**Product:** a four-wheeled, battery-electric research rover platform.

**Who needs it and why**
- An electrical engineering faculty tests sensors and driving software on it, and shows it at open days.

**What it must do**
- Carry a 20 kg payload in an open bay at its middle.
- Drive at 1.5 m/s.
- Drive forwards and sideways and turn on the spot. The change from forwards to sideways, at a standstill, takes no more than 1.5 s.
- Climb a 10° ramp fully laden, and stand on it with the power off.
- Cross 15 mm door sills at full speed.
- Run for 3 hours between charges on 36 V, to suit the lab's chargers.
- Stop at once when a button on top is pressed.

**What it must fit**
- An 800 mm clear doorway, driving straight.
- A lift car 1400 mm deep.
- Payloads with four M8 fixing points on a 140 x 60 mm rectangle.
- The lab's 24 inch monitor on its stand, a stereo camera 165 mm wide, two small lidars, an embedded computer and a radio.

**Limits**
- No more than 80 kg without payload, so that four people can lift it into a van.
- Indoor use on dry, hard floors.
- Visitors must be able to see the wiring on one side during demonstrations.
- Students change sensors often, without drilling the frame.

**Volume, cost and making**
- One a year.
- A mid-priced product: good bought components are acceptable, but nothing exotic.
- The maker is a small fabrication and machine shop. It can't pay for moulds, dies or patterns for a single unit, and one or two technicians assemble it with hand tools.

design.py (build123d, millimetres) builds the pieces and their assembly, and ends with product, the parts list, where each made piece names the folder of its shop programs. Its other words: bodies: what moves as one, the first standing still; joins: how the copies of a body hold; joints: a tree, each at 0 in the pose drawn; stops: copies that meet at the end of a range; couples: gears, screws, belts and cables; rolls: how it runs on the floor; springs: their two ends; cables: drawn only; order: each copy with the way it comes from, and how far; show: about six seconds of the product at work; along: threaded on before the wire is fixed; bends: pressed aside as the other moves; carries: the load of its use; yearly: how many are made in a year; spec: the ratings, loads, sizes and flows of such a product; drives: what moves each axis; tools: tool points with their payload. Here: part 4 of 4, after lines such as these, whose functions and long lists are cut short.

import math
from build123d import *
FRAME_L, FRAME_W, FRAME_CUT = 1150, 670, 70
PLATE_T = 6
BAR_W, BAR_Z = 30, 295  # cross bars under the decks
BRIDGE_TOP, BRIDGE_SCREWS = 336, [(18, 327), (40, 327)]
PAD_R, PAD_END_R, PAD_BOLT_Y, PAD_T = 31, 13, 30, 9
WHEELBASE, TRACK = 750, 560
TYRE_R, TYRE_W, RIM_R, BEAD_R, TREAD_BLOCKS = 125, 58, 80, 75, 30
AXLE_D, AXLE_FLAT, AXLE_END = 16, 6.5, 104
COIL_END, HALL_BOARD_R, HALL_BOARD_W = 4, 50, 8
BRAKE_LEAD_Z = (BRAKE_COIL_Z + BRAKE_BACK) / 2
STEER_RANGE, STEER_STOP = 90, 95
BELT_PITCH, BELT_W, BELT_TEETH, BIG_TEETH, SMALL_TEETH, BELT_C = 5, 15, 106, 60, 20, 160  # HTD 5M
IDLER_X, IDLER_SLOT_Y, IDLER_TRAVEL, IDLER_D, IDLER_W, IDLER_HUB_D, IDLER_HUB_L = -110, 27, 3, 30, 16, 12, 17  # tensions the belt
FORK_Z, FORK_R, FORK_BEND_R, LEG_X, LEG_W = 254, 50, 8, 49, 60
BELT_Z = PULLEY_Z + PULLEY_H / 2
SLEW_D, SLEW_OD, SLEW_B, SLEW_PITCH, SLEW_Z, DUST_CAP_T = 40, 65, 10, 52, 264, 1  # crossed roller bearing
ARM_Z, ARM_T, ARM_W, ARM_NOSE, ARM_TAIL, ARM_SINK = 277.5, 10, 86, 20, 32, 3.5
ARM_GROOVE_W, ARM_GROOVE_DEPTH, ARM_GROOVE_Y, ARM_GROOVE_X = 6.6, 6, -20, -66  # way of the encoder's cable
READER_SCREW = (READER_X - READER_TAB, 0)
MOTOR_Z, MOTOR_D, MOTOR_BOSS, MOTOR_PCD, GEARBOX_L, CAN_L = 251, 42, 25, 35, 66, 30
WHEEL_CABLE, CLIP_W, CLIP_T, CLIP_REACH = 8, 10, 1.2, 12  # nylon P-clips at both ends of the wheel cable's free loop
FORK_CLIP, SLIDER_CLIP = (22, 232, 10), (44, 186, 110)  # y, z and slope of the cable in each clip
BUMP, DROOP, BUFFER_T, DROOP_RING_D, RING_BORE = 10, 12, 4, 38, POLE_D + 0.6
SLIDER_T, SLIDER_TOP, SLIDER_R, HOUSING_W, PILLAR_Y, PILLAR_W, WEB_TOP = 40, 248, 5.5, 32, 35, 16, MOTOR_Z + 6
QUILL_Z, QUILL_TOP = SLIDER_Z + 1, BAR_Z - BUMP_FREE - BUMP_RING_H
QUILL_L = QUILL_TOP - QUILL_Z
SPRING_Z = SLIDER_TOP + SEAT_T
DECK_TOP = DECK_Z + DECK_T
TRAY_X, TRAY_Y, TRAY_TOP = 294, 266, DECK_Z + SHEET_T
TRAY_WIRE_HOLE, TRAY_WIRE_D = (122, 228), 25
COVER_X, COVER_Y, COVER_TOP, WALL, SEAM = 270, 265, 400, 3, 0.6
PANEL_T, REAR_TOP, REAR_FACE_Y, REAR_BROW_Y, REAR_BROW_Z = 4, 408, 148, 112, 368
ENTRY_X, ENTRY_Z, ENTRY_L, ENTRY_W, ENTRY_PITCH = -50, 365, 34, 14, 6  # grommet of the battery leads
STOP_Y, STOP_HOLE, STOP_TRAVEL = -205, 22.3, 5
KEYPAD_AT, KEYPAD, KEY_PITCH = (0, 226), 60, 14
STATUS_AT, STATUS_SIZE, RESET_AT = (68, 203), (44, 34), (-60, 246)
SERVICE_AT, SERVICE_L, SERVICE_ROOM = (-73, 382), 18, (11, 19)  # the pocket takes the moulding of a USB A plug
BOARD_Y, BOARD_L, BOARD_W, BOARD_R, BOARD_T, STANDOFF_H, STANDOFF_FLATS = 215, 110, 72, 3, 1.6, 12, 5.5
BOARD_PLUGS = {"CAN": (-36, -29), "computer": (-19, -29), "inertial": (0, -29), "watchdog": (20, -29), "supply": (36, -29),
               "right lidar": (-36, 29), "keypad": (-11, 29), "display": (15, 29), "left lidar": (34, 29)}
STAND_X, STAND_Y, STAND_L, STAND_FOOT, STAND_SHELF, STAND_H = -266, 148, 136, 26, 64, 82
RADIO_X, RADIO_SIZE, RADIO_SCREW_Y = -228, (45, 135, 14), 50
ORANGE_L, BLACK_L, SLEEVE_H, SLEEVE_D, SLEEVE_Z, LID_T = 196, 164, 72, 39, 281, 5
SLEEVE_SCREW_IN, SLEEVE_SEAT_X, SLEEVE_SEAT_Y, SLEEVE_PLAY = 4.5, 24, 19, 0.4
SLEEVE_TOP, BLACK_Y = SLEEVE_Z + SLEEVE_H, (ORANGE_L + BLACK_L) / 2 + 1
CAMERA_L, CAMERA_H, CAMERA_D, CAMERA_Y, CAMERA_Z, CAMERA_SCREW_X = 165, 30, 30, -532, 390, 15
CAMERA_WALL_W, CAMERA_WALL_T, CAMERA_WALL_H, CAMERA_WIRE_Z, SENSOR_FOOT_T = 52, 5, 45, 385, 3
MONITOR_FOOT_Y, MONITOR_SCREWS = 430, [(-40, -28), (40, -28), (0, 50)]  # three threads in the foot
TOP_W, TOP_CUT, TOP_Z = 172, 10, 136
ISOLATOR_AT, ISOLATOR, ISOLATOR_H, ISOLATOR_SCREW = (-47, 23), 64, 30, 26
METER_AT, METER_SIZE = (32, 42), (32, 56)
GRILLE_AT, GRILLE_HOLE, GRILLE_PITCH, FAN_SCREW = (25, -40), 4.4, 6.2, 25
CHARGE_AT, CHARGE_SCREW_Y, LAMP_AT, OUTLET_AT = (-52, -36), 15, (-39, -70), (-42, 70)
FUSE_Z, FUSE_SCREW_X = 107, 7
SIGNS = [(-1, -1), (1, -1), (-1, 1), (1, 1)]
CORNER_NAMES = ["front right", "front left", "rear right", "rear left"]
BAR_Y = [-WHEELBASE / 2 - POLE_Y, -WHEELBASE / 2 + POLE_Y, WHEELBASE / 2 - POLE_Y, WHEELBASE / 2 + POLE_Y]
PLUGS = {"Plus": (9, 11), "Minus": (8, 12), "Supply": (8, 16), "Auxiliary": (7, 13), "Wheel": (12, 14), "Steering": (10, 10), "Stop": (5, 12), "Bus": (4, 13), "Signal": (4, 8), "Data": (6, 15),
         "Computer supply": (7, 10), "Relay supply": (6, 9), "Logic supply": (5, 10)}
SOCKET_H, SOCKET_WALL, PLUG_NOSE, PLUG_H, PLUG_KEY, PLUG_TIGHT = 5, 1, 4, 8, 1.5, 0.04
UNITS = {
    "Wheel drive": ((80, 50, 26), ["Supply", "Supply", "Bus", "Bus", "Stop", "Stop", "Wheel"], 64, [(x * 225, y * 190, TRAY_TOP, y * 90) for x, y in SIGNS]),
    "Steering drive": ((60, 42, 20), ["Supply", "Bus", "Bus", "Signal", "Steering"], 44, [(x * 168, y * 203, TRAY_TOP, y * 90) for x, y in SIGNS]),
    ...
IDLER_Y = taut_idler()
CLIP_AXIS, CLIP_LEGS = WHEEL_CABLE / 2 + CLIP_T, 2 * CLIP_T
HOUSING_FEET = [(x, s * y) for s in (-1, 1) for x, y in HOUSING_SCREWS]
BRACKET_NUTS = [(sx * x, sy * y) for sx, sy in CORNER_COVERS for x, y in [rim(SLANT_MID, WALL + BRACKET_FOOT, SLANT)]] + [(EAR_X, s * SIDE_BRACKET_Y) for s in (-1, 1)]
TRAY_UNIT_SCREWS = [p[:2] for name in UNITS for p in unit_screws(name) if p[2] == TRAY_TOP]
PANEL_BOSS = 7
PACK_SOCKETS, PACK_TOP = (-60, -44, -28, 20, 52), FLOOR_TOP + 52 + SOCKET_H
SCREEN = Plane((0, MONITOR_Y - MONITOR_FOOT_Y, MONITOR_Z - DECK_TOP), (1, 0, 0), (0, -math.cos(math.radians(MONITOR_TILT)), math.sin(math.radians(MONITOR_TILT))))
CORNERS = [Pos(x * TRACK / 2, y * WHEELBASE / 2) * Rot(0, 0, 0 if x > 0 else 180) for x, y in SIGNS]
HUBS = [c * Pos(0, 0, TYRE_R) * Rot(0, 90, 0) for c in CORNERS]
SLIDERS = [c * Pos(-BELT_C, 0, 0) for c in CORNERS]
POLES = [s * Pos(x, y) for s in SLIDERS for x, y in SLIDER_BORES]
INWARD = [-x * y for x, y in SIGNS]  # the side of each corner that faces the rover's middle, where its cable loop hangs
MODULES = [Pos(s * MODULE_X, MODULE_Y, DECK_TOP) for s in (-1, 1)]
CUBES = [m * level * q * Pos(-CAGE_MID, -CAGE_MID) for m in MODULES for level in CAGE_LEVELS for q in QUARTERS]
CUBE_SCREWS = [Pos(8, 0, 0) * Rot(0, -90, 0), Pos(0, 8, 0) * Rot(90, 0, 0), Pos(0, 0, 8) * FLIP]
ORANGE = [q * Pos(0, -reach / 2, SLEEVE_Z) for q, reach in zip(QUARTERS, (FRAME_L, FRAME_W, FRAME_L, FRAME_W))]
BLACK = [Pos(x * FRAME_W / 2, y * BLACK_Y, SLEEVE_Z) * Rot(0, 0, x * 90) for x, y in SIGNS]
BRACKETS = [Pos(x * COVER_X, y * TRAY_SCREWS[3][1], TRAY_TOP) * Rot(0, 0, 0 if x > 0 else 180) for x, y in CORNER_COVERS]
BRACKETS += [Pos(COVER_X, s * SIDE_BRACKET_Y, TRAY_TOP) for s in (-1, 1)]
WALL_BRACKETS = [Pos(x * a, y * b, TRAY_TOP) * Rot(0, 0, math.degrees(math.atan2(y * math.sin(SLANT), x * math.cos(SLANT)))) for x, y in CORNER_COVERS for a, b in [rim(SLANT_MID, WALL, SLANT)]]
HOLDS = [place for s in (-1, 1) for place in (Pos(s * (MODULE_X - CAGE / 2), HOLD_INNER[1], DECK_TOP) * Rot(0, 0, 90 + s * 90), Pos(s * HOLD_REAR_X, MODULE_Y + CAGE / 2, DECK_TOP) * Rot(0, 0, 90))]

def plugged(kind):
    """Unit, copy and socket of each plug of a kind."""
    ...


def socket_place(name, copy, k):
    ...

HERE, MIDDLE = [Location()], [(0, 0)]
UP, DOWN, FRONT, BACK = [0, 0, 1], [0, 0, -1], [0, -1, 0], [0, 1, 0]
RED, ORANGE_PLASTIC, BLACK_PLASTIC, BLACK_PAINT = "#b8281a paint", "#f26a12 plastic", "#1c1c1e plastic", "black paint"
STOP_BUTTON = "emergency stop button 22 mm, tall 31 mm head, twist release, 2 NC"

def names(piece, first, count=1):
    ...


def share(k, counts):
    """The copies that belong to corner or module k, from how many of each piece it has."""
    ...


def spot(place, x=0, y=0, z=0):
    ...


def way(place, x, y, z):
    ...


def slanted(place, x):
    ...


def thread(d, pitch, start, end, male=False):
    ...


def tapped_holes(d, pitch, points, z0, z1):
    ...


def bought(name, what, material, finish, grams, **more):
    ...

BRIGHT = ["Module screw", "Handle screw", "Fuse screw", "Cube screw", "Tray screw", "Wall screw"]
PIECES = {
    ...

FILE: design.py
    **bought("Stop button head", STOP_BUTTON, "PA6", "#b8281a plastic", 12),
    **bought("Stop button nut", STOP_BUTTON, "PA6", "grey plastic", 4, threads=tapped_holes(22, 1.5, MIDDLE, -PANEL_T - 6, -PANEL_T)),
    **bought("Stop button contacts", STOP_BUTTON, "PA6", "grey plastic", 28),
    **bought("Keypad", "matrix keypad 4 x 4, self-adhesive", "ABS", BLACK_PLASTIC, 16),
    **bought("Keypad keys", "matrix keypad 4 x 4, self-adhesive", "ABS", "#ddd0b0 plastic", 4),
    **bought("Status display", "OLED display 1.3 inch in bezel, I2C, 3.3 V", "ABS", BLACK_PLASTIC, 10),
    **bought("Status glass", "OLED display 1.3 inch in bezel, I2C, 3.3 V", "glass", "#0c0e12 plastic", 2),
    **bought("Reset switch", "miniature toggle switch, momentary, 3 A, bush M6 x 0.75", "brass", "chrome", 5, threads=[thread(6, 0.75, (0, 0, -PANEL_T), (0, 0, 5), True)]),
    **bought("Reset switch nut", "panel nut M6 x 0.75", "brass", "chrome", 0.7, threads=tapped_holes(6, 0.75, MIDDLE, 0, 2)),
    **bought("Service socket", "USB A socket with lead", "PBT", BLACK_PLASTIC, 6),
    **bought("Corner cube", "three-way corner cube for profile 20 x 20", "aluminium", BLACK_PAINT, 12),
    **bought("Battery pack", "lithium-ion pack 10S4P, 36 V 12 Ah, with protection board, balancer, thermistor, output relay and 12 V for a fan, on above 40 C", "cells", "#2a5aa8 plastic", 2150),
    **bought("Fuse holder", "fuse holder 58 V DC with three ways: bolt-down fuse 40 A, blade fuses 5 A and 1 A", "PA6", BLACK_PLASTIC, 30, threads=[thread(4, 0.7, (s * FUSE_SCREW_X, 0, 0), (s * FUSE_SCREW_X, 7, 0)) for s in (-1, 1)]),
    **bought("Isolator", "battery isolator switch 48 V 100 A, detented", "PA6", BLACK_PLASTIC, 130),
    **bought("Isolator knob", "battery isolator switch 48 V 100 A, detented", "PA6", "#b8281a plastic", 25),
    **bought("Voltmeter", "panel voltmeter 36 V with LCD, snap-in", "ABS", BLACK_PLASTIC, 16),
    **bought("Voltmeter glass", "panel voltmeter 36 V with LCD, snap-in", "glass", "#4fae62 plastic", 2),
    **bought("Charging socket", "flanged charging socket, 3 recessed female contacts, 48 V 5 A", "PA6", BLACK_PLASTIC, 14),
    **bought("Socket cap", "rubber sealing cap for a 14 mm socket", "rubber", "black rubber", 1.5),
    **bought("Module lamp", "panel indicator LED 8 mm, red, 36 V", "PC", "#b8281a plastic", 2),
    **bought("Module outlet", "keyed battery connector 60 A, panel socket", "PA6", BLACK_PLASTIC, 8),
    **bought("Module plug", "keyed battery connector 60 A, cable plug", "PA6", "#e0a850 plastic", 8),
    **bought("Module fan", "axial fan 60 x 60 x 10, 12 V 1 W", "PBT", BLACK_PLASTIC, 26),
    **bought("Handle", "bridge handle, holes 134 apart", "PA6-GF30", BLACK_PLASTIC, 45),
    **{k: v for name in ("Slot nut", "Bracket nut")
       for k, v in bought(name, "T-slot nut for profile 20, slot 6, M5, slide-in, steel", "steel", "zinc steel", 3, threads=tapped_holes(5, 0.8, MIDDLE, 1.2, -3.8)).items()},
    **{name: {"bought": size, **({"finish": "stainless"} if name in BRIGHT else {})} for size, group in {
        "ISO7089 M8": ["Pad washer"], "ISO7089 M5": ["Bracket washer"], "ISO4017 M8x30": ["Pad bolt"], "ISO7040 M8": ["Pad nut"], "ISO10511 M4": ["Stand nut"], "ISO4026 M4x5": ["Pulley set screw"],
        "ISO7380 M3x6": ["Reader screw", "Board screw"], "ISO7380 M4x10": ["Camera screw"], "ISO4762 M4x50": ["Module screw"], "ISO4026 M4x12": ["Jack screw"],
        "ISO7380 M4x8": ["Tub unit screw", "Tray unit screw", "Radio screw", "Fuse screw", "Clip screw", "Wall screw", "Shield screw"], "ISO7380 M5x8": ["Foot screw", "Cage screw"],
        "ISO7380 M5x12": ["Tray screw", "Cube screw", "Handle screw"], "ISO7380 M5x16": ["Fork screw", "Monitor screw", "Hold-down screw"], "ISO7380 M6x16": ["Pole screw"],
        "ISO7380 M6x20": ["Clamp screw", "Arm screw"], "ISO7380 M6x25": ["Idler screw"], "ISO4762 M4x10": ["Pack screw"], "ISO4762 M4x12": ["Stand screw"], "ISO7380 M3x10": ["Guard screw"],
        "ISO10642 M4x12": ["Motor screw"], "ISO10642 M4x16": ["Kingpin screw"], "ISO10642 M5x16": ["Deck screw"], "CLINCH M4": ["Wall nut"], "CLINCH M5": ["Tray nut"],
        "TAPPING 2.9x6.5": ["Bridge screw"], "TAPPING 2.9x13": ["Lid screw", "Sensor screw", "Socket screw"], "TAPPING 3.5x13": ["Cover screw", "Bracket screw", "Panel screw"], "TAPPING 3.5x19": ["Fan screw"],
        "TAPPING 3.5x38": ["Isolator screw"], "TAPPING 4.2x9.5": ["Tub screw"], "ISO2338 5x16": ["Arm dowel"], "ISO2338 8x35": ["Stop pin"], "ISO2338 10x16": ["Module peg"], "INSERT M4x6": ["Insert"],
        "BEARING 6901": ["Outboard inner ring", "Outboard outer ring"]}.items() for name in group},
}

CARRIER = {"Slider": 1, "Bush sleeve": 2, "Guide bush": 4, "Bump ring": 2, "Bump pad": 2, "Steering arm": 1, "Arm screw": 4, "Arm dowel": 2, "Stop pin": 1, "Kingpin": 1, "Kingpin screw": 4, "Inner spacer": 1,
           "Slewing inner ring": 1, "Encoder reader": 1, "Reader screw": 1, "Steering gearbox": 1, "Steering motor": 1, "Motor screw": 4, "Outboard outer ring": 1, "Steering belt": 1,
           "Idler hub": 1, "Idler screw": 1, "Idler nut": 1, "Jack screw": 1, "Belt guard": 1, "Guard screw": 4, "Belt shield": 1, "Shield screw": 2, "Arm tie": 1}
HUB_FIXED = {"Hub axle": 1, "Hub stator": 1, "Hub windings": 1, "Hall board": 1, "Hub bearing inner ring": 2, "Brake magnet": 1, "Brake armature": 1}
FORK = {"Fork": 1, "Fork screw": 4, "Steering pulley": 1, "Outer spacer": 1, "Dust cap": 1, "Slewing outer ring": 1, "Encoder ring": 1, "Axle clamp": 1, "Clamp screw": 4, **HUB_FIXED}
WHEEL = {"Hub shell": 1, "Tyre": 1, "Hub trim": 1, "Hub cover": 1, "Hub cover screw": 6, "Rotor ring": 1, "Rotor magnets": 1, "Hub bearing outer ring": 2, "Brake disc": 1}
PINION = {"Steering shaft": 1, "Motor pulley": 1, "Pulley set screw": 1, "Outboard inner ring": 1}
BODIES, JOINTS, STOPS, COUPLES, SPRINGS, DRIVES, BENDS = {"frame": ["Side rail-1"]}, [], [], [], [], [], []
for k, corner in enumerate(CORNER_NAMES):
    n, carrier, fork, wheel, pinion, idler = k + 1, *[f"{corner} {body}" for body in ("carrier", "fork", "wheel", "pinion", "idler")]
    on_fork, on_slider = (share(2 * k + i, {"Cable clip": 1, "Clip screw": 1}) for i in (0, 1))
    BODIES |= {carrier: share(k, CARRIER) + on_slider, fork: share(k, FORK) + on_fork, wheel: share(k, WHEEL), pinion: share(k, PINION), idler: [f"Idler roller-{n}"]}
    JOINTS += [{"name": f"{corner} suspension", "type": "slide", "on": "frame", "moves": carrier, "at": spot(POLES[2 * k], z=QUILL_Z + QUILL_L / 2), "axis": UP, "range": [-DROOP, BUMP]},
               {"name": f"{corner} steering", "type": "hinge", "on": carrier, "moves": fork, "at": spot(CORNERS[k], z=SLEW_Z + SLEW_B / 2), "axis": UP, "range": [-STEER_RANGE, STEER_RANGE]},
               {"name": f"{corner} steering motor", "type": "hinge", "on": carrier, "moves": pinion, "at": spot(SLIDERS[k], z=MOTOR_Z), "axis": UP},
               {"name": idler, "type": "hinge", "on": carrier, "moves": idler, "at": spot(CORNERS[k], IDLER_X, IDLER_Y, BELT_Z), "axis": UP},
               {"name": wheel, "type": "hinge", "on": fork, "moves": wheel, "at": spot(HUBS[k]), "axis": [1, 0, 0]}]
    # The bump springs meet the cross bars after 3 mm and carry the payload, the bump pads after 6 mm and take hard stops; the bushes' friction, about a fifth of the wheel's load, damps the body
    bars = [f"Cross bar-{BAR_Y.index(round(spot(POLES[i])[1])) + 1}" for i in (2 * k, 2 * k + 1)]
    BENDS += [[buffer, bar] for piece in ("Bump ring", "Bump pad") for buffer, bar in zip(share(k, {piece: 2}), bars)]
    STOPS += [{"joint": f"{corner} suspension", "at": -DROOP, "between": [f"Slider-{n}", f"Droop ring-{2 * n}"]},
              *[{"joint": f"{corner} suspension", "at": BUMP, "between": [sleeve, bar]} for sleeve, bar in zip(share(k, {"Bush sleeve": 2}), bars)]]
    COUPLES += [{"follows": f"{corner} steering motor", "drive": f"{corner} steering", "between": [f"Motor pulley-{n}", f"Steering pulley-{n}"], "belt": f"Steering belt-{n}"},
                {"follows": idler, "drive": f"{corner} steering", "between": [f"Idler roller-{n}", f"Steering pulley-{n}"], "belt": f"Steering belt-{n}", "crossed": True}]
    SPRINGS += [{"copy": f"Spring-{i + 1}", "from": [carrier, spot(POLES[i], z=SPRING_Z)], "to": ["frame", spot(POLES[i], z=BAR_Z)]} for i in (2 * k, 2 * k + 1)]
    DRIVES += [{"joint": f"{corner} steering", "by": [f"Steering gearbox-{n}", f"Steering shaft-{n}"], "rated": 15, "peak": 30, "speed": 90},
               {"joint": wheel, "by": [f"Hub stator-{n}", f"Rotor magnets-{n}"], "rated": 5, "peak": 12, "speed": 720, "brake": True}]
BODIES |= {"stop button": ["Stop button head-1"], "right isolator": ["Isolator knob-1"], "left isolator": ["Isolator knob-2"]}
JOINTS += [{"name": "stop button", "type": "slide", "on": "frame", "moves": "stop button", "at": [0, STOP_Y, COVER_TOP + 11], "axis": DOWN, "range": [0, STOP_TRAVEL], "holds_by": ["Stop button head-1", "Stop button body-1"]}]
JOINTS += [{"name": body, "type": "hinge", "on": "frame", "moves": body, "at": spot(MODULES[k], *ISOLATOR_AT, TOP_Z + ISOLATOR_H), "axis": UP, "range": [-90, 0], "holds_by": [f"Isolator knob-{k + 1}", f"Isolator-{k + 1}"]}
           for k, body in enumerate(("right isolator", "left isolator"))]

# The frame is MAG welded in a jig
WELDS = [(f"Corner rail-{k + 1}", rail) for k, (x, y) in enumerate(SIGNS) for rail in (f"Side rail-{1 + (x < 0)}", f"End rail-{1 + (y > 0)}")]
WELDS += [(bar, rail) for bar in names("Cross bar", 1, 4) for rail in names("Side rail", 1, 2)]
WELDS += [(f"Post-{k + 1}", other) for k in range(8) for other in (f"Cross bar-{k % 4 + 1}", f"Spine-{k // 4 + 1}")]
WELDS += [(tie, spine) for tie in names("Spine tie", 1, 2) for spine in names("Spine", 1, 2)]
WELDS += [(f"Bay post-{n}", other) for n in (1, 2) for other in (f"Spine-{n}", "Bridge-1", f"Pad plate-{n}")]
WELDS += [(part, f"Spine-{k % 2 + 1}") for k in range(4) for part in share(k, {"Spine cap": 1, "Pole lug": 2})]
JOINS = [[a, b, "weld"] for a, b in WELDS]
JOINS += [[f"{a}-{n}", f"{b}-{n}", how] for n in range(1, 5) for a, b, how in (
    ("Stop pin", "Steering arm", "press"), ("Encoder ring", "Steering pulley", "glue"), ("Rotor ring", "Hub shell", "press"), ("Rotor magnets", "Rotor ring", "glue"),
    ("Hub trim", "Hub shell", "glue"), ("Hall board", "Hub stator", "glue"), ("Hub stator", "Hub axle", "press"), ("Brake magnet", "Hub axle", "press"),
    ("Outboard outer ring", "Steering arm", "glue"), ("Arm tie", "Steering arm", "tie"))]
# The sleeves, and the outboard bearings once their shafts have centred them, are set in retaining compound
JOINS += [[f"{a}-{k + 1}", f"{b}-{k // 2 + 1}", how] for a, b, count, how in (("Guide bush", "Bush sleeve", 16, "press"), ("Bush sleeve", "Slider", 8, "glue"), ("Arm dowel", "Slider", 8, "press")) for k in range(count)]
JOINS += [[pad, f"Steering arm-{k + 1}", "glue"] for k in range(4) for pad in share(k, {"Bump pad": 2})]
JOINS += [[f"{a}-{n}", f"{b}-{n}", "glue"] for a, b in (("Droop ring", "Pole lug"), ("Bump ring", "Bush sleeve")) for n in range(1, 9)]
JOINS += [[nut, "Tray-1", "press"] for nut in names("Tray nut", 1, len(BRACKET_NUTS))] + [[f"Wall nut-{n}", f"Wall bracket-{n}", "press"] for n in (1, 2, 3)]
JOINS += [[peg, "Front deck-1", "glue"] for peg in names("Module peg", 1, 4)]
JOINS += [[f"Insert-{k + 1}", f"Cage {'floor' if k < 8 else 'lid'}-{k // 4 % 2 + 1}", "press"] for k in range(16)]
PLUG_JOINS = [[f"{kind} plug-{i + 1}", f"{name}-{copy + 1}", "press"] for kind in PLUGS for i, (name, copy, _) in enumerate(plugged(kind))]
JOINS += PLUG_JOINS
JOINS += [[f"{a}-{n}", f"{b}-{n}", how] for n in (1, 2) for a, b, how in (
    ("Voltmeter", "Module panel", "snap"), ("Voltmeter glass", "Voltmeter", "glue"), ("Module lamp", "Module panel", "glue"), ("Module outlet", "Module panel", "glue"), ("Module plug", "Module outlet", "press"),
    ("Socket cap", "Charging socket", "press"))]
JOINS += [[f"{a}-1", f"{b}-1", how] for a, b, how in (
    ("Keypad", "Keypad panel", "glue"), ("Status display", "Keypad panel", "snap"), ("Status glass", "Status display", "glue"), ("Service socket", "Rear housing", "glue"))]


# ---- Order of assembly; screws that join metal to metal without a lock nut are set in removable thread locker
def put(copies, side=None, travel=60):
    return {"put": [copies] if isinstance(copies, str) else list(copies), **({"from": side, "travel": travel} if side else {})}


def group(name, *steps):
    return {"group": name, "steps": list(steps)}


def corner_steps(k):
    """The unit is built and its belt tensioned on the bench. It goes in low, with its springs slack, and is hung on the poles from below."""
    def own(piece, count=1):
        return share(k, {piece: count})

    corner, out, inboard = CORNER_NAMES[k], way(CORNERS[k], 1, 0, 0), way(CORNERS[k], -1, 0, 0)
    head = group(f"{corner} head", put(own("Steering pulley")), put(own("Encoder ring"), UP), put(own("Slewing outer ring") + own("Slewing inner ring"), DOWN), put(own("Kingpin"), DOWN),
                 put(own("Inner spacer"), UP), put(own("Steering arm"), UP), put(own("Kingpin screw", 4), UP), put(own("Stop pin"), UP), put(own("Encoder reader"), UP), put(own("Reader screw"), UP),
                 put(own("Outboard outer ring") + own("Outboard inner ring"), DOWN), put(own("Bump pad", 2), UP))
    bushes, washers, screws, clips, clip_screws = own("Guide bush", 4), own("Pole washer", 4), own("Pole screw", 4), own("Cable clip", 2), own("Clip screw", 2)
    belt = {"put": own("Steering belt"), "in_place": "wound"}  # the endless belt is only laid round the motor's pulley
    unit = group(f"{corner} unit", put(own("Slider")), put(own("Bush sleeve", 2), UP, 110), put(bushes[::2], DOWN), put(bushes[1::2], UP), put(own("Bump ring", 2), UP), put(own("Arm dowel", 2), UP),
                 put(own("Steering gearbox") + own("Steering motor") + own("Steering shaft"), DOWN, 120),
                 put(own("Motor screw", 4), UP), put(own("Motor pulley"), UP), put(own("Pulley set screw"), inboard), belt, head, put(f"@{corner} head", UP), put(own("Arm screw", 4), UP),
                 put(own("Idler nut"), UP), put(own("Idler hub") + own("Idler roller"), DOWN), put(own("Idler screw"), DOWN), put(own("Jack screw"), way(CORNERS[k], 0, 1, 0)),
                 put(own("Belt guard"), DOWN, 180), put(own("Guard screw", 4), DOWN), put(own("Belt shield"), inboard), put(own("Shield screw", 2), inboard), put(own("Outer spacer"), DOWN), put(own("Dust cap"), DOWN),
                 put(clips[1], out, 30), put(clip_screws[1], out, 30), group(f"{corner} leg", put(own("Fork")), put(clips[0], inboard), put(clip_screws[0], inboard)),
                 put(f"@{corner} leg", DOWN, 160), put(own("Fork screw", 4), DOWN),
                 put(share(k, HUB_FIXED | WHEEL), out, 200), put(own("Axle clamp"), UP, 30), put(own("Clamp screw", 4), DOWN), {"put": own("Arm tie"), "in_place": "tied"}, put(own("Spring", 2), UP))
    return [put(own("Droop ring", 2), UP, 30), unit, {"put": [f"@{corner} unit"], "path": [[0, 0, 1 - DROOP], [45 * out[0], 0, 0], [0, 0, -160]]}, put(own("Guide pole", 2), DOWN, 160),
            put(washers[::2], UP), put(screws[::2], UP), put(own("Motor guard"), DOWN, 160), put(washers[1::2], DOWN), put(screws[1::2], DOWN)]


def sleeve_steps(colour, k, place, first_screw):
    """Each housing goes over the rail's middle from inside, slides to its place and is shut by its lid."""
    along = [0, -spot(place)[1], 0] if colour == "Black" else None
    path = ([along] if along else []) + [way(place, 0, 35, 0), [0, 0, 100]]
    return [{"put": [f"{colour} housing-{k + 1}"], "path": path}, put(f"{colour} lid-{k + 1}", way(place, 0, -1, 0)), put(names("Lid screw", first_screw + 6 * k, 6), way(place, 0, -1, 0))]


def cage_ring_steps(m, level, name, sheet, nuts, rear_nuts=()):
    """Four bars and four cubes close round a floor or lid. Bar q runs from cube q to cube q + 1."""
    first = 8 * m + 4 * level
    bar, cube = (lambda q: f"Cage bar-{first + q + 1}"), (lambda q: f"Corner cube-{first + q + 1}")

    def cube_screw(q, axis):
        return put(f"Cube screw-{3 * (first + q) + axis + 1}", way(CUBES[first + q] * CUBE_SCREWS[axis], 0, 0, 1), 40)

    def end(q, *slid_in):
        return [put(bar(q)), *slid_in, put(cube(q), way(CUBES[first + q], -1, 0, 0)), cube_screw(q, 0), put(cube(q + 1), way(CUBES[first + q], 1, 0, 0)), cube_screw(q + 1, 1)]

    inserts = names("Insert", 8 * level + 4 * m + 1, 4)
    return group(name, *end(0), put([bar(1), bar(3)], BACK), cube_screw(0, 1), cube_screw(1, 0), put(sheet, BACK, 240), put(inserts, UP), *nuts,
                 group(f"{name} end", *end(2, *rear_nuts)), put(f"@{name} end", BACK), cube_screw(2, 1), cube_screw(3, 0))


def module_steps(m):
    def own(piece, count=1):
        return share(m, {piece: count})

    name, nuts = f"module {m + 1}", own("Slot nut", 4)
    (inner_nut, rear_nut), sides = own("Bracket nut", 2), [way(place, 1, 0, 0) for place in HOLDS[2 * m:2 * m + 2]]
    brackets = [put(copy, side) for piece in ("Module bracket", "Bracket washer", "Cage screw") for copy, side in zip(own(piece, 2), sides)]
    upright = [[f"Cube screw-{3 * (8 * m + 4 * level + q) + 3}" for q in range(4)] for level in (0, 1)]
    panel = group(f"{name} panel", put(own("Module panel")), put(own("Module fan"), DOWN), put(own("Fan screw", 2), DOWN), put(own("Isolator") + own("Isolator knob"), UP), put(own("Isolator screw", 4), UP),
                  put(own("Voltmeter") + own("Voltmeter glass"), UP), put(own("Charging socket") + own("Module lamp") + own("Module outlet"), UP), put(own("Socket screw", 2), UP), put(own("Socket cap"), UP))
    housing = group(f"{name} housing", put(own("Module housing")), put(own("Fuse holder"), UP), put(own("Fuse screw", 2), FRONT))
    return [group(name, cage_ring_steps(m, 0, f"{name} base", f"Cage floor-{m + 1}", [put(inner_nut, BACK, 200)], [put(rear_nut, [2 * m - 1, 0, 0])]),
                  put(f"@{name} base"), put(own("Cage post", 4), UP), put(upright[0], DOWN),
                  put(own("Battery pack"), UP, 100), put(own("Pack screw", 4), UP, 100), put(own("Cage wall", 4), UP, 100),
                  cage_ring_steps(m, 1, f"{name} top", f"Cage lid-{m + 1}", [put(nuts[::2], BACK, 200), put(nuts[1::2], BACK)]), put(f"@{name} top", UP), put(upright[1], UP),
                  put(own("Handle", 2), UP), put(own("Handle screw", 4), UP), housing, put(f"@{name} housing", UP), panel, put(f"@{name} panel", UP), put(own("Module screw", 4), UP), *brackets),
            put(f"@{name}", UP, 150), put(own("Hold-down screw", 2), UP, 150), put(own("Module plug"), UP)]


def cover_steps(cover, first, count):
    """A cover gets its outer brackets on the bench, and comes down over the wired units."""
    brackets, side = names("Cover bracket", first, count), way(BRACKETS[first - 1], 1, 0, 0)
    return [group(cover.lower(), put(cover), put(brackets, side), put(names("Bracket screw", first, count), side)), put(f"@{cover.lower()}", UP, 110)]


OVERHUNG = {"Wheel drive-3": [50, 0, 0], "Computer-1": [0, -20, 0]}  # their plugs come in sideways, under the radio and the brow
TRAY_UNITS = [name for unit in UNITS if UNITS[unit][3][0][2] == TRAY_TOP for name in names(unit, 1, len(UNITS[unit][3]))]
ORDER = [
    put("Side rail-1"), put(["Corner rail-2", "Corner rail-4"], UP), put(names("End rail", 1, 2), UP), put(["Corner rail-1", "Corner rail-3"], UP), put("Side rail-2", UP),
    put(names("Cross bar", 1, 4), DOWN), put(names("Post", 1, 8), DOWN), put(names("Spine", 1, 2), DOWN), put(names("Spine tie", 1, 2), DOWN), put(names("Spine cap", 1, 2), FRONT),
    put(names("Spine cap", 3, 2), BACK), put(names("Pole lug", 1, 8), DOWN), put(names("Bay post", 1, 2), UP, 180), put("Bridge-1", UP), put(names("Pad plate", 1, 2), UP),
    put(names("Bridge screw", 1, 2), FRONT),
    *[step for k in range(4) for step in corner_steps(k)],
    *[step for k, place in enumerate(BLACK) for step in sleeve_steps("Black", k, place, 25)],
    *[step for k, place in enumerate(ORANGE) for step in sleeve_steps("Orange", k, place, 1)],
    put(names("Payload pad", 1, 2), UP), put(names("Pad washer", 1, 4), UP), put(names("Pad bolt", 1, 4), UP), {"put": names("Pad nut", 1, 2), "path": [[0, 0, -20], [0, -40, 0], [0, 0, 80]]},
    {"put": names("Pad nut", 3, 2), "path": [[0, 0, -20], [0, 40, 0], [0, 0, 80]]},
    group("rear tub", put("Half tub-1"), put("Computer-1", UP, 130), put(names("Tub unit screw", 1, 2), DOWN)), {"put": ["@rear tub"], "path": [[0, 0, 5], [0, 48, 0], [0, 0, 190]]},
    group("front tub", put("Half tub-2"), put(["Brake chopper-1", "Inertial sensor-1"], UP, 130), put(names("Tub unit screw", 3, 4), DOWN)), {"put": ["@front tub"], "path": [[0, 0, 5], [0, -48, 0], [0, 0, 190]]},
    put(names("Tub screw", 1, 8), UP, 200),
    group("tray", put("Tray-1"), put(names("Tray nut", 1, len(BRACKET_NUTS)), DOWN), put(names("Grommet", 1, 4), UP), put(TRAY_UNITS, UP), put(names("Tray unit screw", 1, len(TRAY_UNIT_SCREWS)), DOWN), put(names("Standoff", 1, 4), UP), put(names("Board screw", 1, 4), DOWN),
          put("Controller board-1", UP), put(names("Board screw", 5, 4), UP),
          group("radio", put("Radio stand-1"), put("Radio-1", UP), put(names("Radio screw", 1, 2), DOWN)), put("@radio", UP), put(names("Stand screw", 1, 2), UP), put(names("Stand nut", 1, 2), DOWN),
          *[step for n, place in enumerate(WALL_BRACKETS, 1) for step in (
              group(f"wall bracket {n}", put(f"Wall bracket-{n}"), put(f"Wall nut-{n}", slanted(place, 1))), put(f"@wall bracket {n}", UP))], put(names("Foot screw", 1, 3), UP),
          put(["Front housing-1", "Rear housing-1"], UP, 110), put(names("Cover screw", 1, len(HOUSING_FEET)), DOWN), put("Service socket-1", FRONT), put("Lead grommet-1", FRONT)),
    # The tray goes on open. The corners' leads come up through its grommets, everything is plugged in, and only then do panels and covers go on, screwed from above and from the bay
    put("@tray", UP, 150), put("Tray screw-3", UP), put([name for name, unit, _ in PLUG_JOINS if unit not in OVERHUNG], UP, 200),
    *[{"put": [name for name, unit, _ in PLUG_JOINS if unit == under], "path": [[0, 0, 20], aside, [0, 0, 180]]} for under, aside in OVERHUNG.items()],
    group("stop panel", put("Front panel-1"), put(["Stop button body-1", "Stop button head-1"], UP), put("Stop button nut-1", DOWN), put("Stop button contacts-1", DOWN)), put("@stop panel", UP),
    group("key panel", put("Keypad panel-1"), put(["Keypad-1", "Keypad keys-1"], UP), put(["Status display-1", "Status glass-1"], UP), put("Reset switch-1", DOWN), put("Reset switch nut-1", UP)),
    put("@key panel", UP), put(names("Panel screw", 1, 8), UP),
    *cover_steps("Corner cover-2", 1, 1), *cover_steps("Mirrored corner cover-1", 2, 1), *cover_steps("Corner cover-1", 3, 1), *cover_steps("Side cover-1", 4, 2),
    put(["Tray screw-1", "Tray screw-2", "Tray screw-4"], UP, 110), put(names("Foot screw", 4, 2), UP, 110), *[put(f"Wall screw-{n}", slanted(place, -1), 20) for n, place in enumerate(WALL_BRACKETS, 1)],
    put(["Front deck-1", "Rear deck-1"], UP, 150), put(names("Deck screw", 1, 12), UP, 150), put(names("Module peg", 1, 4), UP, 150),
    put(names("Lidar", 1, 2) + ["Camera bracket-1"], UP), put(names("Sensor screw", 1, 6), UP), put(["Camera-1", "Camera glass-1"], FRONT), put(names("Camera screw", 1, 2), BACK, 30),
    *module_steps(0), *module_steps(1),
    put(["Monitor-1", "Monitor screen-1"], UP, 150), put(names("Monitor screw", 1, 3), DOWN, 200),
]

# ---- Cables
RED_WIRE, BLACK_WIRE, GREY_WIRE, WHITE_WIRE, VIOLET_WIRE, YELLOW_WIRE = "#b8281a plastic", "black rubber", "dark grey plastic", "white plastic", "#6a3a78 plastic", "yellow plastic"
# Outside diameters of thin-wall cable: single cores of 6, 1.5 and 0.5 mm2; sheathed 2 x 2.5 and 2 x 1 mm2; 2 x 0.5 mm2 or signal cores; thin signal cores
HEAVY, PHASE, LEAD, TWIN, LIGHT, DATA, THIN = 4.6, 2.3, 1.6, 7.5, 5.5, 4, 3
STEER_CABLE = 6  # 3 x 0.5 mm2 and five Hall cores; the wheel's cable has 3 x 1.5 mm2, five Hall cores and two for the brake
BEND, BAY_LANE_Z, GAP_Y, WINDOW_Z = 3.05, 266, -278, 206
GROOVE_Z = ARM_Z + ARM_T - ARM_GROOVE_DEPTH + THIN / 2 + 0.1
# The wheel cable's free loop is 400 long: over the steering's range it bends to no less than R 40, twists 110 degrees a metre and stays 15 from the tyre
FREE_LOOP = [("fork", (-56, 84, 234), (0.11, 0.98, -0.14)), ("carrier", (-60, 171, 172), (-0.31, 0.31, -0.9)), ("carrier", (-116, 122, 107), (-0.42, -0.9, 0.12))]


def cable(d, finish, *corners):
    """Straight runs with bends of over three diameters. A corner is a point of the frame, or a body and a point."""
    bodies, points = zip(*[(c[0], Vector(c[1])) if len(c) == 2 else ("frame", Vector(c)) for c in corners])
    runs = [(b - a).normalized() for a, b in zip(points, points[1:])]
    through = [(bodies[0], points[0], runs[0])]
    for body, point, before, after in zip(bodies[1:], points[1:], runs, runs[1:]):
        back = max(2, BEND * d * math.tan(math.radians(before.get_angle(after)) / 2))
        through += [(body, point - before * back, before), (body, point + after * back, after)]
    through.append((bodies[-1], points[-1], runs[-1]))
    through = [a for a, b in zip(through, through[1:]) if (b[1] - a[1]).length > 0.3] + through[-1:]
    return {"d": d, "finish": finish, "through": [[body, [round(v, 2) for v in point], [round(v, 3) for v in run]] for body, point, run in through]}


def socket(name, k, copy=0):
    """Where the lead leaves the plug in a unit's socket."""
    return spot(socket_place(name, copy, k), z=PLUG_H)


def plug(name):
    return [BOARD_PLUGS[name][0], BOARD_Y + BOARD_PLUGS[name][1], TRAY_TOP + STANDOFF_H + BOARD_T]


def over(start, end, z, *by):
    """Up from one socket, level past some places, and down to another."""
    return [start, *[(x, y, z) for x, y in (start[:2], *by, end[:2])], end]


def lane(offset, *windows):
    """Places in the covers' windows: a corner's number for its side window, and 4 more for its end window."""
    return [(SIGNS[w % 4][0] * (196 + offset if w < 4 else 104), SIGNS[w % 4][1] * (112 if w < 4 else 190 + offset)) for w in windows]


def corner_cables(k):
    fork, carrier = (lambda *p: (f"{CORNER_NAMES[k]} fork", spot(CORNERS[k], *p))), (lambda *p: (f"{CORNER_NAMES[k]} carrier", spot(CORNERS[k], *p)))
    (sx, sy), s, tail, bend = SIGNS[k], INWARD[k], -BELT_C - ARM_TAIL, BEND * WHEEL_CABLE + 0.1

    def to_drive(x, z, dx, dy, level, end):
        """A slack run past the post, for the suspension's travel, and up through the tray's grommet."""
        hole = (sx * (TRAY_WIRE_HOLE[0] + dx), sy * (TRAY_WIRE_HOLE[1] + dy))
        return [(sx * x, hole[1], z), *over((*hole, z), end, level)]

    def in_clip(x, clip, along):
        y, z, slope = clip
        return x, s * (y + along * math.cos(math.radians(slope))), z + along * math.sin(math.radians(slope))

    on_leg, on_slider, turn = -LEG_X - PLATE_T - CLIP_AXIS, SLIDER_T / 2 - BELT_C + CLIP_AXIS, TYRE_R + 2 * bend
    rise, window = in_clip(on_leg, FORK_CLIP, -32), in_clip(on_slider, SLIDER_CLIP, bend + CLIP_W / 2)
    wheel = cable(WHEEL_CABLE, BLACK_WIRE, fork(-24, 0, TYRE_R), fork(-AXLE_END - bend, 0, TYRE_R), fork(-AXLE_END - bend, 0, turn), fork(*rise[:2], turn), fork(*rise), fork(*in_clip(on_leg, FORK_CLIP, CLIP_W / 2)))
    wheel["through"] += [[f"{CORNER_NAMES[k]} {body}", spot(CORNERS[k], x, s * y, z), [sx * u, sx * s * v, w]] for body, (x, y, z), (u, v, w) in FREE_LOOP]
    wheel["through"] += cable(WHEEL_CABLE, BLACK_WIRE, carrier(*in_clip(on_slider, SLIDER_CLIP, -CLIP_W / 2)), carrier(*window), carrier(40 - TRACK / 2, *window[1:]),
                              *to_drive(40, window[2], 0, 4, 378, socket("Wheel drive", 6, k)))["through"]
    lead_z, beside = MOTOR_Z - GEARBOX_L - CAN_L + 13, -s * (MOTOR_D / 2 + BEND * STEER_CABLE)
    return [
        *[cable(PHASE, colour, fork(-24, y, TYRE_R), fork(-6.3, y, TYRE_R), fork(-6.3, y, TYRE_R - 26), fork(-20.4, y, TYRE_R - 26), fork(-20.4, y, TYRE_R - 39))
          for y, colour in ((-PHASE, YELLOW_WIRE), (0, "green plastic"), (PHASE, "blue plastic"))],
        cable(LEAD, WHITE_WIRE, fork(-24, 0, TYRE_R + 2.5), fork(-6.5, 0, TYRE_R + 2.5), fork(-6.5, 0, TYRE_R + 26), fork(-20.4, 0, TYRE_R + 26), fork(-20.4, 0, TYRE_R + HALL_BOARD_R)),
        cable(LEAD, RED_WIRE, fork(BRAKE_LEAD_Z, 0, TYRE_R + 3), fork(BRAKE_LEAD_Z, 0, TYRE_R + AXLE_D / 2)),
        wheel,
        cable(THIN, WHITE_WIRE, carrier(READER_SCREW[0] - 3, -4.5, GROOVE_Z), carrier(ARM_GROOVE_X, ARM_GROOVE_Y, GROOVE_Z), carrier(tail - 6, ARM_GROOVE_Y, GROOVE_Z),
              carrier(44 - TRACK / 2, ARM_GROOVE_Y, GROOVE_Z - 8), *to_drive(44, GROOVE_Z - 8, -4.5, -4, 348, socket("Steering drive", 3, k))),
        cable(STEER_CABLE, RED_WIRE, carrier(-BELT_C, -s * (MOTOR_D / 2 - 0.2), lead_z), carrier(-BELT_C, beside, lead_z), carrier(-BELT_C, beside, WINDOW_Z), carrier(26 - TRACK / 2, beside, WINDOW_Z),
              *to_drive(26, WINDOW_Z - 6, 3, -4, 356, socket("Steering drive", 4, k))),
        cable(TWIN, RED_WIRE, *over(socket("Wheel drive", 1, k), socket("Steering drive", 0, k), 366)),
        cable(DATA, VIOLET_WIRE, *over(socket("Wheel drive", 2, k), socket("Steering drive", 1, k), 355))]

def module_cables(m):
    def inside(d, finish, *corners):
        return cable(d, finish, *[spot(MODULES[m], *p) for p in corners])

    pack = [(x, 0, PACK_TOP) for x in PACK_SOCKETS]
    studs, fuse_y = [(ISOLATOR_AT[0] + s * 11, ISOLATOR_AT[1], TOP_Z - 10) for s in (-1, 1)], 9 - TOP_W / 2
    outlet = [(OUTLET_AT[0] + s * 5, OUTLET_AT[1], TOP_Z - 12) for s in (-1, 1)]
    ways, lamp, meter, leads = WALL + 12 - TOP_W / 2, (*LAMP_AT, TOP_Z - 12), (*METER_AT, TOP_Z - 10), []
    for pole, colour in enumerate((BLACK_WIRE, RED_WIRE)):
        (x, y, z), turn = spot(MODULES[m], OUTLET_AT[0] - 11, OUTLET_AT[1] + 2.5 - 5 * pole, TOP_Z + 9), 16 + 5 * pole
        place = (1 - pole, 2 + pole)[m]
        end, level = socket("Supply supervisor", place), ENTRY_Z + (place - 1.5) * ENTRY_PITCH
        leads.append(cable(HEAVY, colour, (x, y, z), (x - turn, y, z), (x - turn, GAP_Y, z), (x - turn, GAP_Y, level), (end[0], GAP_Y, level), (*end[:2], level), end))
    return leads + [
        inside(HEAVY, RED_WIRE, *over(pack[4], (22, fuse_y), FUSE_Z, (pack[4][0], fuse_y))[:-1]),
        inside(HEAVY, RED_WIRE, *over((-22, fuse_y), studs[0], FUSE_Z, (studs[0][0], fuse_y))[1:]),
        inside(HEAVY, RED_WIRE, *over(studs[1], outlet[1], FUSE_Z)),
        inside(HEAVY, BLACK_WIRE, *over(pack[1], outlet[0], 98)),
        inside(LIGHT, BLACK_WIRE, *over(pack[0], (-17, ways), 102, (-17, -36))[:-1]),
        inside(LIGHT, BLACK_WIRE, *over((-9, ways), (*CHARGE_AT, TOP_Z - 14), 102, (-9, CHARGE_AT[1]))[1:]),
        inside(LEAD, RED_WIRE, *over((studs[1][0] + (HEAVY + LEAD) / 2, *studs[1][1:]), (16, ways), 104, (16, -50))[:-1]),
        *[inside(LEAD, RED_WIRE, *over((x, ways), end, 101, (x, -56))[1:]) for x, end in ((3, lamp), (10, meter))],
        *[inside(LEAD, BLACK_WIRE, *over(pack[2], (end[0] - 2, *end[1:]), 97)) for end in (lamp, meter)],
        *[inside(LEAD, colour, *[(x + side, y, z) for x, y, z in over(pack[3], (*GRILLE_AT, TOP_Z - PANEL_T - PANEL_BOSS - 10), 95)]) for side, colour in ((-1, BLACK_WIRE), (1, RED_WIRE))]]


def into_bay(corners, end, z=BAY_LANE_Z):
    """Drops from the last corner into the bay and runs to a socket there."""
    return [*corners, *over(corners[-1], end, z)[1:]]


def from_monitor(x):
    back = Pos(0, MONITOR_FOOT_Y, DECK_TOP) * SCREEN.location
    return [spot(back, x, 80, -42), spot(back, x, 80, -66), (x, 446, 365)]


def from_lidar(s, offset, z):
    return [(s * (FRAME_W / 2 - SLEEVE_SEAT_Y - 18), 0, SLEEVE_TOP + 7), (s * 252, 0, SLEEVE_TOP + 7), (s * 252, 40, z), *[(x, y, z) for x, y in lane(offset, 2 + (s > 0), 6 + (s > 0))]]


def down_to(corners, end):
    return [*corners, (*end[:2], corners[-1][2]), end]


# Rails
#   36 V battery, 2 x 40 A: each pack, its fuse, isolator and plug, 6 mm2 to the supervisor's ideal diodes
#   36 V drives, 37 A at the wheels' peak torque: supervisor's 50 A breaker, two contactors, fuse block (6 mm2); 2.5 mm2 with 20 A to each corner's two drives, with 15 A to the brake chopper
#   36 V auxiliary, ahead of the contactors: the supervisor's two 5 A fuses, 1 mm2 to the converters
#   19 V 6 A: computer 40 W, monitor 25 W
#   24 V 0.5 A in each wheel drive: its wheel's brake
#   12 V 3 A: safety relay, and through it the contactors' coils and the stop line
#   5 V 3 A: controller board, lidars, radio; 3.3 V on the board for display and inertial sensor
# Loads and inputs
#   hub motors: wheel drive (10 A, 25 A peak); phases, Hall sensors and brake by one cable through the axle and the free loop
#   wheel brakes: closed by springs, held open by the wheel drives; they close whenever the stop line opens or the supply fails
#   steering motors: steering drive (24 V, limited to 4 A) by the red cable; code ring readers by the white cable in the arm's groove
#   the drives brake into the chopper's resistor, which switches in at 46 V, 4 V above a full pack
#   stop button (two channels), the board's watchdog contact, the chopper's thermal switch and the reset switch: safety relay
#   safety relay: its instant contacts open the yellow two-channel stop line through all wheel drives, which cuts torque and brake supply without software;
#     0.5 s later it drops both contactors, whose mirror contacts it checks before each reset; its signal contact tells the board
#   all eight drives: one violet CAN line from the controller board, ended by 120 ohm there and in the last drive
#   keypad, display, lidars, inertial sensor: controller board; camera, radio, monitor, service socket, controller board: computer
#   each module: charging socket through the holder's 5 A fuse, gauge and lamp from the isolator's output through its 1 A fuse,
#     fan on the protection board's limited 12 V while the thermistor reads over 40 C
CABLES = [
    *[c for k in range(4) for c in corner_cables(k)], *module_cables(0), *module_cables(1),
    cable(HEAVY, RED_WIRE, *over(socket("Supply supervisor", 4), socket("Contactor", 0), 361, (-22, -240))),
    cable(HEAVY, RED_WIRE, *over(socket("Contactor", 1), socket("Fuse block", 0), 376, (24, -178), (-24, -178), *lane(4, 4, 0))),
    cable(HEAVY, BLACK_WIRE, *over(socket("Supply supervisor", 5), socket("Fuse block", 1), 381, *lane(12, 4, 0))),
    cable(TWIN, RED_WIRE, *over(socket("Fuse block", 2), socket("Wheel drive", 0, 0), 368, *lane(44, 0))),
    cable(TWIN, RED_WIRE, *over(socket("Fuse block", 3), socket("Wheel drive", 0, 1), 378, *lane(0, 0, 4), (-30, -240), (30, -240), *lane(4, 5))),
    cable(TWIN, RED_WIRE, *over(socket("Fuse block", 4), socket("Wheel drive", 0, 2), 368, *lane(44, 2))),
    cable(TWIN, RED_WIRE, *over(socket("Fuse block", 5), socket("Wheel drive", 0, 3), 376, *lane(0, 2, 6, 7))),
    cable(LIGHT, BLACK_WIRE, *over(socket("Supply supervisor", 6), socket("Converter 19 V", 0), 360, *lane(-4, 4, 0))),
    cable(LIGHT, BLACK_WIRE, *over(socket("Supply supervisor", 7), socket("Converter 12 V", 0), 368, (30, -176), *lane(4, 5, 1))),
    cable(LIGHT, BLACK_WIRE, *over(socket("Converter 12 V", 2), socket("Converter 5 V", 0), 356)),
    cable(DATA, RED_WIRE, *over(socket("Converter 12 V", 1), socket("Safety relay", 0), 364, (204, -10))),
    cable(DATA, RED_WIRE, *over(socket("Converter 5 V", 1), plug("supply"), 352, *lane(0, 3, 7))),
    cable(DATA, BLACK_WIRE, *down_to([(RADIO_X, STAND_Y + RADIO_SIZE[1] / 2, TRAY_TOP + STAND_H + 7), (RADIO_X, 244, TRAY_TOP + STAND_H + 7), *[(x, y, 358) for x, y in lane(4, 6, 7, 3)]], socket("Converter 5 V", 2))),
    cable(DATA, YELLOW_WIRE, *over((10, STOP_Y + 8), socket("Safety relay", 1), 372, (30, STOP_Y + 8), *lane(8, 5, 1))[1:]),
    cable(DATA, YELLOW_WIRE, *over((10, STOP_Y - 8), socket("Safety relay", 2), 378, (30, STOP_Y - 8), *lane(8, 5, 1))[1:]),
    cable(DATA, YELLOW_WIRE, *over(socket("Safety relay", 3), socket("Contactor", 2), 360, *lane(0, 1, 5))),
    cable(THIN, WHITE_WIRE, *over((*RESET_AT, REAR_TOP - PANEL_T - 12), socket("Safety relay", 4), 368, *lane(4, 7, 3))),
    cable(THIN, WHITE_WIRE, *over(plug("watchdog"), socket("Safety relay", 5), 363, *lane(0, 7, 3))),
    cable(DATA, YELLOW_WIRE, *over(socket("Safety relay", 6), socket("Wheel drive", 4, 3), 360, *lane(48, 3))),
    cable(DATA, YELLOW_WIRE, *over(socket("Wheel drive", 5, 3), socket("Wheel drive", 4, 2), 363, *lane(24, 7, 6))),
    cable(DATA, YELLOW_WIRE, *over(socket("Wheel drive", 5, 2), socket("Wheel drive", 4, 0), 360, *lane(52, 2, 0))),
    cable(DATA, YELLOW_WIRE, *over(socket("Wheel drive", 5, 0), socket("Wheel drive", 4, 1), 368, *lane(56, 4, 5))),
    cable(THIN, YELLOW_WIRE, *into_bay([*over(socket("Safety relay", 7), lane(-4, 3)[0], 357)[:-1], (*lane(-4, 7)[0], 350), (76, 186, 350), (76, 130, 350)], socket("Brake chopper", 1))),
    cable(DATA, VIOLET_WIRE, *over(plug("CAN"), socket("Steering drive", 2, 2), 350, *lane(0, 6))),
    cable(DATA, VIOLET_WIRE, *over(socket("Wheel drive", 3, 2), socket("Wheel drive", 3, 0), 355, *lane(48, 2, 0))),
    cable(DATA, VIOLET_WIRE, *over(socket("Steering drive", 2, 0), socket("Steering drive", 2, 1), 350, *lane(16, 4, 5))),
    cable(DATA, VIOLET_WIRE, *over(socket("Wheel drive", 3, 1), socket("Wheel drive", 3, 3), 355, *lane(44, 1, 3))),
    cable(THIN, BLACK_WIRE, *down_to(from_lidar(-1, 12, 352), plug("right lidar"))),
    cable(THIN, BLACK_WIRE, *down_to(from_lidar(1, 8, 352), plug("left lidar"))),
    cable(TWIN, RED_WIRE, *into_bay(over(socket("Fuse block", 6), (-140, -40), 368)[:-1], socket("Brake chopper", 0), 250)),
    cable(LIGHT, RED_WIRE, *into_bay(over(socket("Converter 19 V", 1), (-130, 60), 358)[:-1], socket("Computer", 0), 260)),
    cable(LIGHT, BLACK_WIRE, *down_to([*from_monitor(-44), (-110, 436, 330), (-206, 458, 320), (-294, 491, 320), (-280, 396, 314), (-288, 335, 314), (-240, 275, 345),
                                       (-190, 235, 372), (-180, 100, 372)], socket("Converter 19 V", 2))),
    cable(LIGHT, BLACK_WIRE, *into_bay([*from_monitor(-32), (-100, 410, 328), (-170, 420, 316), (-170, 340, 316), (-140, 290, 330), (-140, 250, 380), (-118, 128, 380)], socket("Computer", 2), 278)),
    cable(LIGHT, WHITE_WIRE, *into_bay([(RADIO_X, STAND_Y - RADIO_SIZE[1] / 2, TRAY_TOP + STAND_H + 7), (RADIO_X, 56, TRAY_TOP + STAND_H + 7), (-150, 70, 380)], socket("Computer", 1), 268)),
    cable(LIGHT, BLACK_WIRE, (0, CAMERA_Y, CAMERA_WIRE_Z), (0, -500, CAMERA_WIRE_Z), (0, -450, 368), (0, -330, 322), (0, -130, 322), (0, -60, BAY_LANE_Z), *down_to([(0, 40, BAY_LANE_Z)], socket("Computer", 3))),
    cable(DATA, BLACK_WIRE, *down_to([(SERVICE_AT[0], REAR_FACE_Y + 4, SERVICE_AT[1]), (SERVICE_AT[0], 182, SERVICE_AT[1]), (SERVICE_AT[0], 182, 320), (SERVICE_AT[0], 152, 320),
                                      (SERVICE_AT[0], 152, 276)], socket("Computer", 4))),
    cable(DATA, GREY_WIRE, *into_bay(over(plug("computer"), (70, 140), 342, (-19, 212), (70, 212))[:-1], socket("Computer", 5))),
    cable(THIN, WHITE_WIRE, *into_bay(over(plug("inertial"), (62, 140), 334, (62, 186))[:-1], socket("Inertial sensor", 0), 256)),
    cable(DATA, WHITE_WIRE, (*KEYPAD_AT, REAR_TOP - 8), (*KEYPAD_AT, 380), (*plug("keypad")[:2], 345), plug("keypad")),
    cable(THIN, VIOLET_WIRE, *over((*STATUS_AT, REAR_TOP - 10), plug("display"), 386)),
]


def steered(*angles):
    return {f"{corner} steering": angle for corner, angle in zip(CORNER_NAMES, angles)}


SPIN = round(math.degrees(math.atan2(WHEELBASE, TRACK)))
product = {
    "name": "Four-wheeled research rover",
    "yearly": 1,
    "pieces": PIECES,
    "bodies": BODIES,
    "joins": JOINS,
    "joints": JOINTS,
    "stops": STOPS,
    "couples": COUPLES,
    "springs": SPRINGS,
    "bends": BENDS,
    "drives": DRIVES,
    "tools": [{"on": "Bridge-1", "at": [0, 0, BRIDGE_TOP + PLATE_T + PAD_T], "payload_kg": 20}],
    "carries": [{"on": names("Payload pad", 1, 2), "newtons": 200}],
    "rolls": {"along": FRONT, "wheels": [[f"{corner} wheel", f"Tyre-{k + 1}"] for k, corner in enumerate(CORNER_NAMES)]},
    "cables": CABLES,
    "order": ORDER,
    "show": [{"move": {"roll": 500}, "seconds": 1.4}, {"move": steered(SPIN, -SPIN, -SPIN, SPIN), "seconds": 0.8}, {"move": steered(90, 90, 90, 90), "seconds": 1.6},
             {"move": steered(0, 0, 0, 0), "seconds": 1}, {"move": {"roll": 0}, "seconds": 1.4}],
    "spec": {"size": [FRAME_W + 2 * LID_T, FRAME_L + 2 * LID_T, None], "grams": 63000, "volts": 36},
}
